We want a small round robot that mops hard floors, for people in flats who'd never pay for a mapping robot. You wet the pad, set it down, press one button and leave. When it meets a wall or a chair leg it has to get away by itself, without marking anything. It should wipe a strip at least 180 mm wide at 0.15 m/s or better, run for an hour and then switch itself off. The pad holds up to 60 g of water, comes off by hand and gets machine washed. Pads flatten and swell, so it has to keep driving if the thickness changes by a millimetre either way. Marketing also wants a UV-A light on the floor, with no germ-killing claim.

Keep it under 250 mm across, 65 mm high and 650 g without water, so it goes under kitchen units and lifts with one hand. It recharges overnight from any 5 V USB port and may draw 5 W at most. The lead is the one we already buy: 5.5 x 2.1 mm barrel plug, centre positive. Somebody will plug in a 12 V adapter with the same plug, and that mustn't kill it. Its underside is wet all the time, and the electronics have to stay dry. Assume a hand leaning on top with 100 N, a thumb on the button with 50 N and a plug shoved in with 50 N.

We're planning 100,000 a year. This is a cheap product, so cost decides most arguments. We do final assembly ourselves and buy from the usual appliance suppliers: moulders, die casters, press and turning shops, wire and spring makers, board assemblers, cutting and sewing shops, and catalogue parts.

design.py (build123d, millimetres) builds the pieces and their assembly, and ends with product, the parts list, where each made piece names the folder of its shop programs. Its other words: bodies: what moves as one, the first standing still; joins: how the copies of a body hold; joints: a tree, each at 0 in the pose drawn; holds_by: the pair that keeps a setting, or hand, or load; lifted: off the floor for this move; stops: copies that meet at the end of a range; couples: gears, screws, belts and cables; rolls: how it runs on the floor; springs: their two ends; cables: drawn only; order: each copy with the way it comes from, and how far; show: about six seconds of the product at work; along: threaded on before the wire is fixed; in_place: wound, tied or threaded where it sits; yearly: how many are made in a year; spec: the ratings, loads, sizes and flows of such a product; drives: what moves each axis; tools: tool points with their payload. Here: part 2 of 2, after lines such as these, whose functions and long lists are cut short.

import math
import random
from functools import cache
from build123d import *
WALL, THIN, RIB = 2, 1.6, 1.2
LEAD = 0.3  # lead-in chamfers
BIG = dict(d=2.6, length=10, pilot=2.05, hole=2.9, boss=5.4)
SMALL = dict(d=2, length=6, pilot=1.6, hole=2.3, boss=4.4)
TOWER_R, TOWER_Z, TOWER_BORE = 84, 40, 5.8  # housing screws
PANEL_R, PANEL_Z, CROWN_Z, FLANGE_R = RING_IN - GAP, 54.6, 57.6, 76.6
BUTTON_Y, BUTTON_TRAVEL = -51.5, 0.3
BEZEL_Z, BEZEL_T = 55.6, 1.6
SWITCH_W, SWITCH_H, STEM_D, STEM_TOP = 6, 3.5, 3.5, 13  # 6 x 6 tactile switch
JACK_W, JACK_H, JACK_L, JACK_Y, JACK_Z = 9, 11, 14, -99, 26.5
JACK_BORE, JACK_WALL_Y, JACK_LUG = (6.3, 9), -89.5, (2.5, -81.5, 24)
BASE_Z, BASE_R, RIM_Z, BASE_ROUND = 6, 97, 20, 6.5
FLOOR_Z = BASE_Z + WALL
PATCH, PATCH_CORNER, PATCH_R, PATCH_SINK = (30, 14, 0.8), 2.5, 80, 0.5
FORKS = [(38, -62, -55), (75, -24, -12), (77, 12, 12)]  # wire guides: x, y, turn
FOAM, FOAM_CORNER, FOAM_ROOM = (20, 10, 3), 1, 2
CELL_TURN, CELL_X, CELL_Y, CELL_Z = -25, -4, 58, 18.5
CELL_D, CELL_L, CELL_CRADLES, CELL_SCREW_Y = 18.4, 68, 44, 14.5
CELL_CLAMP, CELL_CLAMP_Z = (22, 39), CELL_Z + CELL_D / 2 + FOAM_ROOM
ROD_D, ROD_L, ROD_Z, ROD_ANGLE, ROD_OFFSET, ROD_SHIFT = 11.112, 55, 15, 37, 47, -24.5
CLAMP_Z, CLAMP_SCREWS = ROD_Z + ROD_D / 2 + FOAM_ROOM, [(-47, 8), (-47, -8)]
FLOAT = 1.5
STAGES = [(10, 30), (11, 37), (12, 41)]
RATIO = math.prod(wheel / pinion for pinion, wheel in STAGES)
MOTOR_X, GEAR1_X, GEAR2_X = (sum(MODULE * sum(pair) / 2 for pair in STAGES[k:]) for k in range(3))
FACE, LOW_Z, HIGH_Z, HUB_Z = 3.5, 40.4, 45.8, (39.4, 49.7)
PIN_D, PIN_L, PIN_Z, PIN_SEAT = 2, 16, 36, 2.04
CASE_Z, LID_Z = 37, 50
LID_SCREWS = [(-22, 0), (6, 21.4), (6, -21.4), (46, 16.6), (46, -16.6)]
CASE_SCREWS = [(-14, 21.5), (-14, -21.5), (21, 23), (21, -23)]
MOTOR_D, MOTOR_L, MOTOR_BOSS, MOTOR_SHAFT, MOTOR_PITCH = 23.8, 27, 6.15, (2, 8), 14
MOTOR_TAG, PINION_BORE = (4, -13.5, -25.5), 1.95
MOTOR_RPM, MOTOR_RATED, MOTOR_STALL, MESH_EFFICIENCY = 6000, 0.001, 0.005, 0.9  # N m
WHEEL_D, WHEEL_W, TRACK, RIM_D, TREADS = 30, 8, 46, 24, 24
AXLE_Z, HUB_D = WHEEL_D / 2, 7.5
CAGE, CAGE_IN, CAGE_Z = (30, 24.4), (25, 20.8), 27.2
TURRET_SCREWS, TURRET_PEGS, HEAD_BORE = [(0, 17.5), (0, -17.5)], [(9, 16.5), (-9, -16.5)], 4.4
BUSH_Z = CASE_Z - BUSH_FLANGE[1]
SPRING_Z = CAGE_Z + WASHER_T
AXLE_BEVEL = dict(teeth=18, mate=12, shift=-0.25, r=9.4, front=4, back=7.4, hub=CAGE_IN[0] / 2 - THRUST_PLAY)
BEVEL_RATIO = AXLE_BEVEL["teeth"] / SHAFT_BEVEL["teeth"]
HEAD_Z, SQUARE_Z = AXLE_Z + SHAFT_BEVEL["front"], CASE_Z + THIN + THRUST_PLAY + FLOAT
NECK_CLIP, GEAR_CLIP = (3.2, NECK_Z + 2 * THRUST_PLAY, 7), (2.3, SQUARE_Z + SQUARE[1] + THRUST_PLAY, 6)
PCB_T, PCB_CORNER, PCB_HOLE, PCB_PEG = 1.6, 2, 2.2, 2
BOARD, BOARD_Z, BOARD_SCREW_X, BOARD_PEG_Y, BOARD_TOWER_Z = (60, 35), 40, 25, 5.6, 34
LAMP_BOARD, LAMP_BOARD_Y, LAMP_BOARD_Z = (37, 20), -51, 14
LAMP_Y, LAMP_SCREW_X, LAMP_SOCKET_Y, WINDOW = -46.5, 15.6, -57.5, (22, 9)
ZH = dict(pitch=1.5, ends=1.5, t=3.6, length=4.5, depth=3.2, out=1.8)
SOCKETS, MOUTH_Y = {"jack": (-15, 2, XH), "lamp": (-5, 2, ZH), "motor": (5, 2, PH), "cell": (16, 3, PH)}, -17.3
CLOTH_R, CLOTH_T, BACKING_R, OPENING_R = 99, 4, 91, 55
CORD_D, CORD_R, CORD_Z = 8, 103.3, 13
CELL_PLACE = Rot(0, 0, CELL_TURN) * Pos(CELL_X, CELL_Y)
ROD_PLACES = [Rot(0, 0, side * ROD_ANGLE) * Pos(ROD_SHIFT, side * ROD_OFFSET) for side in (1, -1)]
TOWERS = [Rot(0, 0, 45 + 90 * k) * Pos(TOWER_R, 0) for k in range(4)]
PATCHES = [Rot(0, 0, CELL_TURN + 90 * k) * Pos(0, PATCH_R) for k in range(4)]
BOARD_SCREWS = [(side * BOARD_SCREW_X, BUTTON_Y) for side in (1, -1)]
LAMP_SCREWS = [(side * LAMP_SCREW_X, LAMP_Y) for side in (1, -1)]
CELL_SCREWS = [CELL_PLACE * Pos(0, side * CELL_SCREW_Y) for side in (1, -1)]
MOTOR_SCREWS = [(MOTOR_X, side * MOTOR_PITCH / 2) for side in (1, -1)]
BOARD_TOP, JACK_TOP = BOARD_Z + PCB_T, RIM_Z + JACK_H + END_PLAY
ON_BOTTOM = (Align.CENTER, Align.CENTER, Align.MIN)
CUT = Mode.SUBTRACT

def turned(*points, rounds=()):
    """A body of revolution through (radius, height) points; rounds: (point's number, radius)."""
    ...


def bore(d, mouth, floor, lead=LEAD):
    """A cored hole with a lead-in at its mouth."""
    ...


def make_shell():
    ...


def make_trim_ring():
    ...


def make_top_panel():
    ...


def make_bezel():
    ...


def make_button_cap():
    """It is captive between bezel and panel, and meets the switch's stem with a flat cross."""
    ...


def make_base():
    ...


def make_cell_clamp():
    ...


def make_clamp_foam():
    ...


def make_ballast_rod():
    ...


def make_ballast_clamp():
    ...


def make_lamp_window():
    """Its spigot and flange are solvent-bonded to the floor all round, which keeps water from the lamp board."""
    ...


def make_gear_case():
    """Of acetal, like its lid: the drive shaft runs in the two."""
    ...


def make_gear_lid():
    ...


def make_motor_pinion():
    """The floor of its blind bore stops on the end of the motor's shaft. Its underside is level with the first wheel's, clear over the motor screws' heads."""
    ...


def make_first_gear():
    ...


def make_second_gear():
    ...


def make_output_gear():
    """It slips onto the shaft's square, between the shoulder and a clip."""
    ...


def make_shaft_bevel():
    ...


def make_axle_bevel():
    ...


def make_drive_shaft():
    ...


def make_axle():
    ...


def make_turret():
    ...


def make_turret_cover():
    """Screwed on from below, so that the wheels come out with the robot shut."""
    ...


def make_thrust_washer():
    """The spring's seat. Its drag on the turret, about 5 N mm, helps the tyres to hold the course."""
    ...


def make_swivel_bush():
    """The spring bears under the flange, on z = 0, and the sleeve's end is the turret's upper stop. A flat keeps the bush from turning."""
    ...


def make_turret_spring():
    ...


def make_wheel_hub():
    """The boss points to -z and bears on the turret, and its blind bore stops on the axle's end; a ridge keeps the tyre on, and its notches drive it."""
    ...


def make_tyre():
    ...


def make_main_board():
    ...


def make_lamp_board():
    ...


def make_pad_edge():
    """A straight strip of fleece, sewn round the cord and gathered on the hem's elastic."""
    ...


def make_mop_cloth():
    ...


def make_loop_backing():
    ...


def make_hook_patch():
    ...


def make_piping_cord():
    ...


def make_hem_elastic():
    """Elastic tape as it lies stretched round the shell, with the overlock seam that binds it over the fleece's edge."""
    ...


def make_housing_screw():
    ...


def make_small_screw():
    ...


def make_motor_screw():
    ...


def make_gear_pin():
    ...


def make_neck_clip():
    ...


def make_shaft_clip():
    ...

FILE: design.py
def make_motor_can():
    """The mounting face lies on z = 0. The rear bearing is open, so that an anvil backs the shaft while the pinion is pressed on."""
    with BuildPart() as can:
        add(turned((0, -MOTOR_L - 1.6), (4, -MOTOR_L - 1.6), (4, -MOTOR_L), (MOTOR_D / 2, -MOTOR_L), (MOTOR_D / 2, 0), (MOTOR_BOSS / 2, 0), (MOTOR_BOSS / 2, THIN), (0, THIN), rounds=[(4, 1)]))
        add(bore(MOTOR_SHAFT[0] + 0.04, THIN, -MOTOR_L - 1.6, 0.1), mode=CUT)
        with GridLocations(0, MOTOR_PITCH, 1, 2):
            Hole(1, 3.5)
        with Locations(*[(side * MOTOR_TAG[0], MOTOR_TAG[1] + 1.5, MOTOR_TAG[2]) for side in (1, -1)]):
            Box(2, 4, 0.4)
    return can.part


def make_motor_shaft():
    with BuildPart() as shaft:
        add(turned((0, -MOTOR_L - 1.4), (MOTOR_SHAFT[0] / 2, -MOTOR_L - 1.4), (MOTOR_SHAFT[0] / 2, MOTOR_SHAFT[1] - 0.2), (MOTOR_SHAFT[0] / 2 - 0.2, MOTOR_SHAFT[1]), (0, MOTOR_SHAFT[1])))
    return shaft.part


def make_cell():
    with BuildPart() as cell:
        Cylinder(CELL_D / 2, CELL_L, rotation=(0, 90, 0))
        fillet(cell.edges().filter_by(GeomType.CIRCLE), 0.8)
    return cell.part


def make_jack():
    """The face lies on y = 0, the plug's axis on z = 0."""
    low = RIM_Z - JACK_Z
    with BuildPart() as jack:
        with Locations((0, JACK_L / 2, low)):
            Box(JACK_W, JACK_L, JACK_H, align=ON_BOTTOM)
        with Locations(*[(0, JACK_WALL_Y - JACK_Y + side * 1.7, low) for side in (1, -1)]):
            Box(JACK_W + 3, 1.4, JACK_H, align=ON_BOTTOM)
        with BuildSketch(Plane.XZ):
            Circle(JACK_BORE[0] / 2)
        extrude(amount=-JACK_BORE[1], mode=CUT)
        with Locations(*[(side * JACK_LUG[0], JACK_LUG[1] - JACK_Y - 1.5, JACK_LUG[2] - JACK_Z) for side in (1, -1)]):
            Box(0.4, 4.2, 2.2)
    return jack.part


def make_jack_pin():
    with BuildPart() as pin:
        add(turned((0, 0), (1, 0), (1, JACK_BORE[1] - 0.5), (0, JACK_BORE[1] - 0.5), rounds=[(2, 0.7)]))
    return pin.part


def make_switch_body():
    with BuildPart() as body:
        Box(SWITCH_W, SWITCH_W, SWITCH_H, align=ON_BOTTOM)
        add(bore(STEM_D + 0.1, SWITCH_H, 1.5 - BUTTON_TRAVEL, 0.1), mode=CUT)
    return body.part


def make_switch_stem():
    with BuildPart() as stem:
        add(turned((0, 1.5), (STEM_D / 2, 1.5), (STEM_D / 2, STEM_TOP - LEAD), (STEM_D / 2 - LEAD, STEM_TOP), (0, STEM_TOP)))
    return stem.part


# JST housings: the mouth faces +z, and the key lies toward +y.

def socket(name):
    _, poles, series = SOCKETS[name]
    width, t, length, depth = series["pitch"] * poles + series["ends"], series["t"], series["length"], series["depth"]
    with BuildPart() as housing:
        Box(width, t, length, align=ON_BOTTOM)
        with Locations((0, 0, length - depth)):
            Box(width - 1.1, t - 1.2, depth, align=ON_BOTTOM, mode=CUT)
            with Locations((0, t / 2)):
                Box(1.2, 2, depth, align=ON_BOTTOM, mode=CUT)
    return housing.part


def plug(name):
    _, poles, series = SOCKETS[name]
    width, t, length, depth = series["pitch"] * poles + series["ends"], series["t"], series["length"], series["depth"]
    with BuildPart() as housing:
        with Locations((0, 0, length)):
            Box(width - 0.1, t - 0.2, series["out"], align=ON_BOTTOM)
        with Locations((0, 0, length - depth)):
            Box(width - 1.08, t - 1.18, depth, align=ON_BOTTOM)
            with Locations((0, t / 2 - 0.6)):
                Box(1, 1, depth, align=ON_BOTTOM)
    return housing.part


def make_jack_socket():
    return socket("jack")


def make_side_socket():
    return socket("lamp")


def make_lamp_socket():
    return socket("lamp")


def make_motor_socket():
    return socket("motor")


def make_cell_socket():
    return socket("cell")


def make_jack_plug():
    return plug("jack")


def make_lamp_plug():
    return plug("lamp")


def make_motor_plug():
    return plug("motor")


def make_cell_plug():
    return plug("cell")


def at_socket(name):
    x, _, series = SOCKETS[name]
    return Pos(x, BUTTON_Y + MOUTH_Y + series["length"], BOARD_TOP + series["t"] / 2) * Rot(90, 0, 0)


AT_LAMP_SOCKET = Pos(0, LAMP_SOCKET_Y, LAMP_BOARD_Z + PCB_T)
UPWARD = Rot(180, 0, 0)

if __name__ == "__main__":
    big, small, motor_screw = make_housing_screw(), make_small_screw(), make_motor_screw()
    hub, tyre, rod, patch, pin = make_wheel_hub(), make_tyre(), make_ballast_rod(), make_hook_patch(), make_gear_pin()
    foam, lamp_plug = make_clamp_foam(), make_lamp_plug()
    on_axle = Pos(0, 0, AXLE_Z) * Rot(0, 90, 0)
    wheels = [Pos(side * TRACK / 2, 0, AXLE_Z) * Rot(0, side * 90, 0) for side in (1, -1)]
    assembly = Compound(children=[
        Location() * make_base(),  # Base-1
        Location() * make_shell(),  # Shell-1
        Location() * make_top_panel(),  # Top panel-1
        Location() * make_trim_ring(),  # Trim ring-1
        Pos(0, BUTTON_Y, BEZEL_Z) * make_bezel(),  # Bezel-1
        Pos(0, BUTTON_Y, BEZEL_Z) * make_button_cap(),  # Button cap-1
        *[place * Pos(0, 0, TOWER_Z - WALL) * UPWARD * big for place in TOWERS],  # Housing screw
        Location() * make_gear_case(),  # Gear case-1
        Location() * make_gear_lid(),  # Gear lid-1
        *[Pos(x, y, LID_Z) * big for x, y in CASE_SCREWS],  # Case screw
        *[Pos(x, y, LID_Z + THIN) * small for x, y in LID_SCREWS],  # Lid screw
        Pos(MOTOR_X, 0, CASE_Z) * make_motor_can(),  # Motor can-1
        Pos(MOTOR_X, 0, CASE_Z) * make_motor_shaft(),  # Motor shaft-1
        *[Pos(x, y, CASE_Z + THIN) * motor_screw for x, y in MOTOR_SCREWS],  # Motor screw
        Pos(MOTOR_X, 0, LOW_Z) * make_motor_pinion(),  # Motor pinion-1
        *[Pos(x, 0, PIN_Z) * pin for x in (GEAR1_X, GEAR2_X)],  # Gear pin
        Pos(GEAR1_X, 0, HUB_Z[0]) * make_first_gear(),  # First gear-1
        Pos(GEAR2_X, 0, HUB_Z[0]) * make_second_gear(),  # Second gear-1
        Pos(0, 0, HUB_Z[0]) * make_output_gear(),  # Output gear-1
        Pos(0, 0, HEAD_Z) * make_drive_shaft(),  # Drive shaft-1
        Pos(0, 0, GEAR_CLIP[1] + 0.02) * make_shaft_clip(),  # Shaft clip-1
        Pos(0, 0, NECK_CLIP[1] + 0.02) * make_neck_clip(),  # Neck clip-1
        Pos(0, 0, AXLE_Z) * make_shaft_bevel(),  # Shaft bevel-1
        Location() * make_turret(),  # Turret-1
        Location() * make_turret_cover(),  # Turret cover-1
        *[Pos(x, y, AXLE_Z - THIN) * UPWARD * small for x, y in TURRET_SCREWS],  # Turret screw
        Pos(0, 0, CAGE_Z) * make_thrust_washer(),  # Thrust washer-1
        Pos(0, 0, SPRING_Z) * make_turret_spring(),  # Turret spring-1
        Pos(0, 0, BUSH_Z) * make_swivel_bush(),  # Swivel bush-1
        on_axle * make_axle(),  # Axle-1
        on_axle * Rot(0, 0, 180 / AXLE_BEVEL["teeth"]) * make_axle_bevel(),  # Axle bevel-1
        *[place * hub for place in wheels],  # Wheel hub
        *[place * tyre for place in wheels],  # Tyre
        *[place * Pos(0, 0, ROD_Z) * rod for place in ROD_PLACES],  # Ballast rod
        Pos(0, 0, CLAMP_Z) * make_ballast_clamp(),  # Ballast clamp-1
        *[Pos(x, y, CLAMP_Z + WALL) * big for x, y in CLAMP_SCREWS],  # Clamp screw
        *[place * Pos(0, 0, CLAMP_Z - FOAM[2]) * foam for place in ROD_PLACES],  # Clamp foam
        CELL_PLACE * Pos(0, 0, CELL_Z) * make_cell(),  # Cell-1
        CELL_PLACE * Pos(0, 0, CELL_CLAMP_Z) * make_cell_clamp(),  # Cell clamp-1
        CELL_PLACE * Pos(0, 0, CELL_CLAMP_Z - FOAM[2]) * foam,  # Clamp foam-3
        *[place * Pos(0, 0, CELL_CLAMP_Z + WALL) * big for place in CELL_SCREWS],  # Cell screw
        Pos(0, JACK_Y, JACK_Z) * make_jack(),  # Jack-1
        Pos(0, JACK_Y + JACK_BORE[1], JACK_Z) * Rot(90, 0, 0) * make_jack_pin(),  # Jack pin-1
        Pos(0, BUTTON_Y, BOARD_Z) * make_main_board(),  # Main board-1
        *[Pos(x, y, BOARD_TOP) * small for x, y in BOARD_SCREWS],  # Board screw
        Pos(0, BUTTON_Y, BOARD_TOP) * make_switch_body(),  # Switch body-1
        Pos(0, BUTTON_Y, BOARD_TOP) * make_switch_stem(),  # Switch stem-1
        at_socket("jack") * make_jack_socket(),  # Jack socket-1
        at_socket("lamp") * make_side_socket(),  # Side socket-1
        at_socket("motor") * make_motor_socket(),  # Motor socket-1
        at_socket("cell") * make_cell_socket(),  # Cell socket-1
        at_socket("jack") * make_jack_plug(),  # Jack plug-1
        *[place * lamp_plug for place in (at_socket("lamp"), AT_LAMP_SOCKET)],  # Lamp plug
        at_socket("motor") * make_motor_plug(),  # Motor plug-1
        at_socket("cell") * make_cell_plug(),  # Cell plug-1
        Pos(0, LAMP_Y, FLOOR_Z) * make_lamp_window(),  # Lamp window-1
        Pos(0, LAMP_BOARD_Y, LAMP_BOARD_Z) * make_lamp_board(),  # Lamp board-1
        AT_LAMP_SOCKET * make_lamp_socket(),  # Lamp socket-1
        *[Pos(x, y, LAMP_BOARD_Z + PCB_T) * small for x, y in LAMP_SCREWS],  # Lamp screw
        *[place * Pos(0, 0, BASE_Z + PATCH_SINK - PATCH[2]) * patch for place in PATCHES],  # Hook patch
        Location() * make_mop_cloth(),  # Mop cloth-1
        Pos(0, 0, CLOTH_T) * make_loop_backing(),  # Loop backing-1
        Location() * make_pad_edge(),  # Pad edge-1
        Pos(0, 0, CORD_Z) * make_piping_cord(),  # Piping cord-1
        Location() * make_hem_elastic(),  # Hem elastic-1
    ])


# ---------------------------------------------------------------- the product

def made(name, material, finish):
    return {name: {"folder": name.lower().replace(" ", "_"), "material": material, "finish": finish}}


def copies(name, count):
    return [f"{name}-{k + 1}" for k in range(count)]


def put(names, way, travel):
    return {"put": names, "from": list(way), "travel": travel}


WIRE_D, UP, DOWN, FRONT, BACK = 1.2, (0, 0, 1), (0, 0, -1), (0, -1, 0), (0, 1, 0)


def core(colour, *points):
    return {"d": WIRE_D, "finish": f"{colour} plastic", "through": [["body", list(at), list(heading)] for at, heading in points]}


def wire(name, pole, colour, *way):
    """One core from a plug on the main board: out to the front, down past the board's edge, then along its way."""
    x, poles, series = SOCKETS[name]
    x, y, z = x + series["pitch"] * (pole - (poles - 1) / 2), BUTTON_Y + MOUTH_Y - series["out"], BOARD_TOP + series["t"] / 2
    return core(colour, ((x, y, z), FRONT), ((x, y - 6, z - 6), DOWN), *way)


def in_fork(k, across, z):
    x, y, turn = FORKS[k]
    place = Pos(x, y) * Rot(0, 0, turn)
    return (place * Pos(across, 0, z)).position, Vector(BACK).rotate(Axis.Z, turn)


def at_cell(x, y, z, heading):
    return (CELL_PLACE * Pos(x, y, z)).position, Vector(heading).rotate(Axis.Z, CELL_TURN)


def leads():
    for pole, colour in enumerate(("red", "black")):
        side = 2 * pole - 1
        yield wire("jack", pole, colour, ((side * JACK_LUG[0], JACK_LUG[1], JACK_LUG[2] + 1), DOWN))
        yield wire("lamp", pole, colour, ((side * ZH["pitch"] / 2 - 2, -67, 31), BACK), ((side * ZH["pitch"] / 2, LAMP_SOCKET_Y, LAMP_BOARD_Z + PCB_T + ZH["length"] + ZH["out"]), DOWN))
        yield wire("motor", pole, colour, ((18, -72 - side, 12), (1, 0.2, 0)), in_fork(0, 0.8 * side, FLOOR_Z + 2.5), ((MOTOR_X + side * MOTOR_TAG[0], MOTOR_TAG[1], CASE_Z + MOTOR_TAG[2]), BACK))
    for pole, colour in enumerate(("red", "black", "white")):
        across = 1.4 * (pole - 1)
        yield wire("cell", pole, colour, ((27, -70 - across, 17), (1, 0.5, -0.3)), in_fork(0, across, FLOOR_Z + 6), in_fork(1, across, FLOOR_Z + 4), in_fork(2, across, FLOOR_Z + 6),
                   at_cell(CELL_L / 2 + 8, across, CELL_Z, (-1, 0, 0)), at_cell(CELL_L / 2, across, CELL_Z, (-1, 0, 0)))


WHITE, BLACK, PEACH, NATURAL = "#f2f1f3 plastic", "#232326 plastic", "#ecc5a8 fabric", "#efe9d8 plastic"
MOTOR = "DC motor 260, 3.7 V 2 W, 6000 rpm, knurled shaft, with 100 nF suppressor"
JACK = "DC barrel socket 5.5x2.1, slide-in, 12 V 2 A"
SWITCH = "tactile switch 6x6x13, 5.1 N"
TO_SHAFT = RATIO * MESH_EFFICIENCY ** len(STAGES)
MAIN_SOCKETS = ["Jack socket-1", "Side socket-1", "Motor socket-1", "Cell socket-1"]
MAIN_PLUGS = ["Jack plug-1", "Lamp plug-1", "Motor plug-1", "Cell plug-1"]

product = {
    "name": "Round floor-mopping robot, 225 mm",
    "yearly": 100000,
    "pieces": {
        **made("Base", "ABS", WHITE), **made("Shell", "ABS", WHITE), **made("Top panel", "ABS", WHITE),
        **made("Trim ring", "ABS", BLACK), **made("Bezel", "ABS", BLACK), **made("Button cap", "ABS", WHITE),
        **made("Gear case", "acetal (POM)", BLACK), **made("Gear lid", "acetal (POM)", BLACK),
        **made("Motor pinion", "acetal (POM)", WHITE), **made("First gear", "PA6", NATURAL),
        **made("Second gear", "acetal (POM)", WHITE), **made("Output gear", "PA6", NATURAL),
        **made("Shaft bevel", "PA6", NATURAL), **made("Axle bevel", "acetal (POM)", WHITE),
        **made("Drive shaft", "cold-heading steel C10C", "nickel"), **made("Axle", "cold-heading steel C10C", "nickel"),
        **made("Turret", "acetal (POM)", "grey plastic"), **made("Turret cover", "acetal (POM)", "grey plastic"),
        **made("Thrust washer", "PA6", NATURAL), **made("Swivel bush", "PA6", NATURAL), **made("Turret spring", "stainless steel 304", "stainless steel"),
        **made("Wheel hub", "ABS", WHITE), **made("Tyre", "TPE", "dark grey rubber"),
        **made("Ballast rod", "mild steel S235", "zinc steel"), **made("Ballast clamp", "ABS", BLACK),
        **made("Cell clamp", "ABS", BLACK), **made("Clamp foam", "foam", "black foam"), **made("Lamp window", "acrylic", "clear"),
        **made("Main board", "FR4", "green"), **made("Lamp board", "FR4", "green"),
        **made("Mop cloth", "fabric", PEACH), **made("Pad edge", "fabric", PEACH),
        **made("Loop backing", "fabric", "white fabric"), **made("Hook patch", "fabric", "black fabric"),
        "Piping cord": {"bought": "foam piping cord 8 mm", "material": "foam", "finish": "white foam", "grams": 2},
        "Hem elastic": {"bought": "knitted elastic tape 6 mm, cut 480 long and overlocked", "material": "fabric", "finish": "#f3e4d8 fabric", "grams": 2},
        **{f"{name} screw": {"bought": f"TAPPING {BIG['d']}x{BIG['length']}"} for name in ("Housing", "Case", "Clamp", "Cell")},
        **{f"{name} screw": {"bought": f"TAPPING {SMALL['d']}x{SMALL['length']}"} for name in ("Lid", "Turret", "Board", "Lamp")},
        "Motor screw": {"bought": "ISO7045 M2x4"},  # with a thread-locking patch
        "Gear pin": {"bought": f"ISO2338 {PIN_D}x{PIN_L}"},
        "Shaft clip": {"bought": f"DIN6799 {GEAR_CLIP[0]}"},
        "Neck clip": {"bought": f"DIN6799 {NECK_CLIP[0]}"},
        "Motor can": {"bought": MOTOR, "material": "steel", "finish": "zinc steel", "grams": 27,
                      "threads": [{"male": False, "d": 2, "pitch": 0.4, "from": [0, y, 0], "to": [0, y, -3.5]} for _, y in MOTOR_SCREWS]},
        "Motor shaft": {"bought": MOTOR, "material": "steel", "finish": "steel", "grams": 1},
        "Cell": {"bought": "Li-ion cell 18650, 3.7 V 1200 mAh, with 3 A protection board and 10k NTC thermistor under its sleeve, on a lead", "finish": "#1f86d8 plastic", "grams": 39},
        "Jack": {"bought": JACK, "material": "PBT", "finish": "black plastic", "grams": 1.6},
        "Jack pin": {"bought": JACK, "material": "brass", "finish": "nickel", "grams": 0.2},
        "Switch body": {"bought": SWITCH, "finish": "black plastic", "grams": 0.3},
        "Switch stem": {"bought": SWITCH, "finish": "black plastic", "grams": 0.1},
        "Jack socket": {"bought": "JST S2B-XH-A socket, 3 A", "finish": NATURAL, "grams": 0.3},
        "Side socket": {"bought": "JST S2B-ZR-SM4A socket, 1 A", "finish": NATURAL, "grams": 0.1},
        "Lamp socket": {"bought": "JST B2B-ZR socket, 1 A", "finish": NATURAL, "grams": 0.1},
        "Motor socket": {"bought": "JST S2B-PH-K socket, 2 A", "finish": NATURAL, "grams": 0.2},
        "Cell socket": {"bought": "JST S3B-PH-K socket, 2 A", "finish": NATURAL, "grams": 0.2},
        "Jack plug": {"bought": "JST XHP-2 plug, 3 A", "finish": WHITE, "grams": 0.2},
        "Lamp plug": {"bought": "JST ZHR-2 plug, 1 A", "finish": WHITE, "grams": 0.1},
        "Motor plug": {"bought": "JST PHR-2 plug, 2 A", "finish": WHITE, "grams": 0.1},
        "Cell plug": {"bought": "JST PHR-3 plug, 2 A", "finish": WHITE, "grams": 0.2},
    },
    "bodies": {
        "body": ["Base-1"],
        "turret": ["Turret-1", "Turret cover-1", *copies("Turret screw", 2), "Thrust washer-1"],  # the washer floats on the neck
        "axle": ["Axle-1", "Axle bevel-1", *copies("Wheel hub", 2), *copies("Tyre", 2)],
        "shaft": ["Drive shaft-1", "Shaft bevel-1", "Neck clip-1", "Output gear-1", "Shaft clip-1"],
        "second gear": ["Second gear-1"],
        "first gear": ["First gear-1"],
        "rotor": ["Motor shaft-1", "Motor pinion-1"],
        "button": ["Switch stem-1", "Button cap-1"],
    },
    "joins": [
        ["Trim ring-1", "Shell-1", "snap"], ["Bezel-1", "Top panel-1", "snap"],
        ["Button cap-1", "Switch stem-1", "rests"],  # it is captive between the bezel and the panel's stirrup
        ["Motor pinion-1", "Motor shaft-1", "press"], ["Shaft bevel-1", "Drive shaft-1", "press"],
        ["Neck clip-1", "Drive shaft-1", "snap"], ["Shaft clip-1", "Drive shaft-1", "snap"],
        *[[name, "Axle-1", "press"] for name in ("Axle bevel-1", *copies("Wheel hub", 2))],
        *[[tyre, hub, "press"] for tyre, hub in zip(copies("Tyre", 2), copies("Wheel hub", 2))],
        *[[foam, clamp, "glue"] for foam, clamp in zip(copies("Clamp foam", 3), ("Ballast clamp-1", "Ballast clamp-1", "Cell clamp-1"))],
        ["Lamp window-1", "Base-1", "glue"],
        *[[name, "Main board-1", "solder"] for name in ("Switch body-1", *MAIN_SOCKETS)],
        ["Lamp socket-1", "Lamp board-1", "solder"],
        # Plugs are held by their spring contacts and friction lock, and come off by hand
        *[[a, b, "press"] for a, b in zip([*MAIN_PLUGS, "Lamp plug-2"], [*MAIN_SOCKETS, "Lamp socket-1"])],
        *[[name, "Base-1", "glue"] for name in copies("Hook patch", 4)],
        # The pad is held by the hook patches in its loop backing, and by its elastic, which is stretched by 30% and draws it up
        # the tapering wall; it peels off for washing
        ["Hem elastic-1", "Shell-1", "press"],
        ["Loop backing-1", "Mop cloth-1", "sew"], ["Pad edge-1", "Mop cloth-1", "sew"], ["Piping cord-1", "Pad edge-1", "sew"], ["Hem elastic-1", "Pad edge-1", "sew"],
    ],
    "joints": [
        # The body rests on its pad, and the spring sets the tyres' load whatever the pad's thickness, from 4.5 to 7.5:
        # 4.4 N, within 0.3, of the robot's 5.7 N. The pad keeps 1.3 N dry, and 1.9 N with its water.
        # A thick pad, or a hand, lifts the body, and the turret goes down toward its lower stop.
        {"name": "shaft", "type": "turn-slide", "on": "body", "moves": "shaft", "at": [0, 0, CASE_Z], "axis": [0, 0, 1], "range": [-FLOAT, FLOAT], "lifted": True},
        # The turret is loose on the drive shaft. While the tyres hold it straight, the shaft turns inside it and the bevel
        # pair drives the wheels; when a wall stops the body, one tyre slips and the turret swings round.
        # It swings at a pull of 1 / (1 + 30 / (1.5 x 46)) = 0.7 of the tyres' grip, and 0.15 N for the washer's drag:
        # 1.6 N on a wet floor (friction 0.48), where the damp pad (0.6) drags with 1.15 N.
        # The turret bears in the body's swivel bush too, but its angle is counted from the shaft
        {"name": "swivel", "type": "hinge", "on": "shaft", "moves": "turret", "at": [0, 0, CAGE_Z + 3], "axis": [0, 0, 1]},
        {"name": "wheels", "type": "hinge", "on": "turret", "moves": "axle", "at": [0, 0, AXLE_Z], "axis": [1, 0, 0]},
        {"name": "second gear", "type": "hinge", "on": "body", "moves": "second gear", "at": [GEAR2_X, 0, HIGH_Z], "axis": [0, 0, 1]},
        {"name": "first gear", "type": "hinge", "on": "body", "moves": "first gear", "at": [GEAR1_X, 0, HIGH_Z], "axis": [0, 0, 1]},
        {"name": "motor", "type": "hinge", "on": "body", "moves": "rotor", "at": [MOTOR_X, 0, CASE_Z], "axis": [0, 0, 1]},
        {"name": "button", "type": "slide", "on": "body", "moves": "button", "at": [0, BUTTON_Y, BOARD_TOP + SWITCH_H], "axis": [0, 0, -1],
         "range": [0, BUTTON_TRAVEL], "holds_by": ["Switch stem-1", "Switch body-1"]},  # the switch's own dome springs it back
    ],
    "stops": [
        {"joint": "shaft.slide", "at": -FLOAT, "between": ["Output gear-1", "Gear case-1"]},
        {"joint": "shaft.slide", "at": FLOAT, "between": ["Thrust washer-1", "Swivel bush-1"]},
        {"joint": "button", "at": BUTTON_TRAVEL, "between": ["Switch stem-1", "Switch body-1"]},  # the upper stop is inside the switch
    ],
    "springs": [{"copy": "Turret spring-1", "from": ["turret", [0, 0, SPRING_Z]], "to": ["body", [0, 0, BUSH_Z]]}],
    "couples": [
        {"follows": "wheels", "drive": "swivel", "ratio": 1 / BEVEL_RATIO, "between": ["Axle bevel-1", "Shaft bevel-1"]},
        {"follows": "second gear", "drive": "shaft.turn", "ratio": -STAGES[2][1] / STAGES[2][0], "between": ["Second gear-1", "Output gear-1"]},
        {"follows": "first gear", "drive": "second gear", "ratio": -STAGES[1][1] / STAGES[1][0], "between": ["First gear-1", "Second gear-1"]},
        {"follows": "motor", "drive": "first gear", "ratio": -STAGES[0][1] / STAGES[0][0], "between": ["Motor pinion-1", "First gear-1"]},
    ],
    "drives": [{"joint": "shaft.turn", "by": ["Motor can-1", "Motor shaft-1"], "speed": round(6 * MOTOR_RPM / RATIO),
                "rated": round(MOTOR_RATED * TO_SHAFT, 3), "peak": round(MOTOR_STALL * TO_SHAFT, 3)}],
    # It rolls whichever way the turret points
    "rolls": {"along": list(FRONT), "wheels": [["wheels", "Tyre-1"], ["wheels", "Tyre-2"]], "driven_by": "wheels"},
    "tools": [{"on": "Mop cloth-1", "at": [0, 0, 0], "payload_kg": 0.06}],  # the water in a wrung-out pad
    # Rails: VBUS 5 V 0.3 A from the jack (J1) through fuse F2, reverse diode D4 and switch Q1, which is off from 7 to 24 V, to the charger;
    # VBAT 3.7 V, 1.6 A at most, from the cell, whose own protection board guards its lead (BT1, the white core is the thermistor),
    # through fuse F1 to controller, motor and lamp.
    # Motor: 0.4 A running, 1.4 A stalled; low-side MOSFET Q3 with shunt and flyback diode; lead from J3.
    # Lamp: three UV-A LEDs, 60 mA; low-side MOSFET Q4; lead from J4 to the lamp board.
    # Button: SW1 on the main board starts the run, and stops motor and lamp. No brakes, encoders, fans, or floor or wall sensors.
    # All cores are 26 AWG, and none crosses a joint.
    "cables": list(leads()),
    "order": [
        {"put": ["Base-1"]},
        put(["Swivel bush-1"], UP, 20),
        {"group": "gearbox", "steps": [
            {"put": ["Gear case-1"]},
            put(["Motor can-1", "Motor shaft-1"], DOWN, 15),
            put(copies("Motor screw", 2), UP, 15),
            put(["Motor pinion-1"], UP, 15)]},
        put(["@gearbox"], UP, 45),
        put(copies("Case screw", 4), UP, 15),
        {"group": "turret", "steps": [
            {"put": ["Turret-1"]},
            {"group": "shaft", "steps": [{"put": ["Drive shaft-1"]}, put(["Shaft bevel-1"], UP, 35)]},  # pressed on the bench, with the head on an anvil
            put(["@shaft"], DOWN, 40),
            put(["Neck clip-1"], (-1, 0, 0), 10),
            {"group": "wheelset", "steps": [
                {"put": ["Axle-1"]},
                put(["Axle bevel-1"], (1, 0, 0), 25),
                put(["Wheel hub-1"], (1, 0, 0), 15), put(["Wheel hub-2"], (-1, 0, 0), 15),
                put(["Tyre-1"], (1, 0, 0), 10), put(["Tyre-2"], (-1, 0, 0), 10)]},
            put(["@wheelset"], DOWN, 20),
            put(["Turret cover-1"], DOWN, 20),
            put(copies("Turret screw", 2), DOWN, 20),
            put(["Thrust washer-1"], UP, 30),
            put(["Turret spring-1"], UP, 30)]},
        put(["@turret"], DOWN, 50),
        put(["Output gear-1"], UP, 15),
        {"put": ["Shaft clip-1"], "path": [[-6, 0, 0], [0, 0, 15]]},
        put(copies("Gear pin", 2), UP, 15),
        put(["First gear-1"], UP, 15),
        put(["Second gear-1"], UP, 15),
        put(["Gear lid-1"], UP, 10),
        put(copies("Lid screw", 5), UP, 10),
        put(copies("Ballast rod", 2), UP, 45),
        {"group": "rod clamp", "steps": [{"put": ["Ballast clamp-1"]}, put(copies("Clamp foam", 2), DOWN, 10)]},
        put(["@rod clamp"], UP, 35),
        put(copies("Clamp screw", 2), UP, 35),
        put(["Cell-1"], UP, 45),
        {"group": "cell clamp", "steps": [{"put": ["Cell clamp-1"]}, put(["Clamp foam-3"], DOWN, 10)]},
        put(["@cell clamp"], UP, 30),
        put(copies("Cell screw", 2), UP, 30),
        put(["Lamp window-1"], UP, 45),
        {"group": "lamp", "steps": [{"put": ["Lamp board-1"]}, put(["Lamp socket-1"], UP, 10)]},
        put(["@lamp"], UP, 40),
        put(copies("Lamp screw", 2), UP, 40),
        put(["Lamp plug-2"], UP, 35),
        put(["Jack-1", "Jack pin-1"], UP, 20),
        {"group": "controller", "steps": [
            {"put": ["Main board-1"]},
            put(["Switch body-1", "Switch stem-1"], UP, 10),
            put(MAIN_SOCKETS, UP, 10)]},
        put(["@controller"], UP, 20),
        put(copies("Board screw", 2), UP, 15),
        put(MAIN_PLUGS[:-1], FRONT, 8),
        put(MAIN_PLUGS[-1:], FRONT, 8),
        {"group": "top", "steps": [
            {"put": ["Shell-1"]},
            {"group": "panel", "steps": [{"put": ["Top panel-1"]}, put(["Button cap-1"], UP, 10), put(["Bezel-1"], UP, 15)]},
            put(["@panel"], UP, 15),
            put(["Trim ring-1"], UP, 20)]},
        put(["@top"], UP, 50),
        put(copies("Housing screw", 4), DOWN, 50),
        put(copies("Hook patch", 4), DOWN, 10),
        {"group": "pad", "steps": [
            {"put": ["Mop cloth-1"]},
            put(["Loop backing-1"], UP, 10),
            put(["Pad edge-1"], UP, 10),
            put(["Hem elastic-1"], UP, 10),
            {"put": ["Piping cord-1"], "in_place": "threaded"}]},  # fed into the edge as that is sewn
        put(["@pad"], DOWN, 30),
    ],
    "show": [
        {"move": {"button": BUTTON_TRAVEL}, "seconds": 0.3},
        {"move": {"button": 0}, "light": True, "seconds": 0.3},
        {"move": {"shaft.turn": -1620, "swivel": 1620}, "seconds": 1.8, "steady": True},
        {"move": {"shaft.turn": -1980}, "seconds": 1.6, "steady": True},
        {"move": {"shaft.turn": -3600, "swivel": 3240}, "seconds": 1.8, "steady": True},
    ],
    "spec": {"size": [225, 225, 58], "grams": 550, "volts": 5, "watts": 5, "run_hours": 1,
             # a hand on the top, a thumb on the button, and a plug pushed home hard
             "loads": [{"on": "Top panel-1", "newtons": 100, "way": list(DOWN), "at": [0, 0, CROWN_Z]},
                       {"on": "Button cap-1", "newtons": 50, "way": list(DOWN), "at": [0, BUTTON_Y, BEZEL_Z + BEZEL_T]},
                       {"on": "Jack-1", "newtons": 50, "way": list(BACK), "at": [0, JACK_Y, JACK_Z]}]},
}
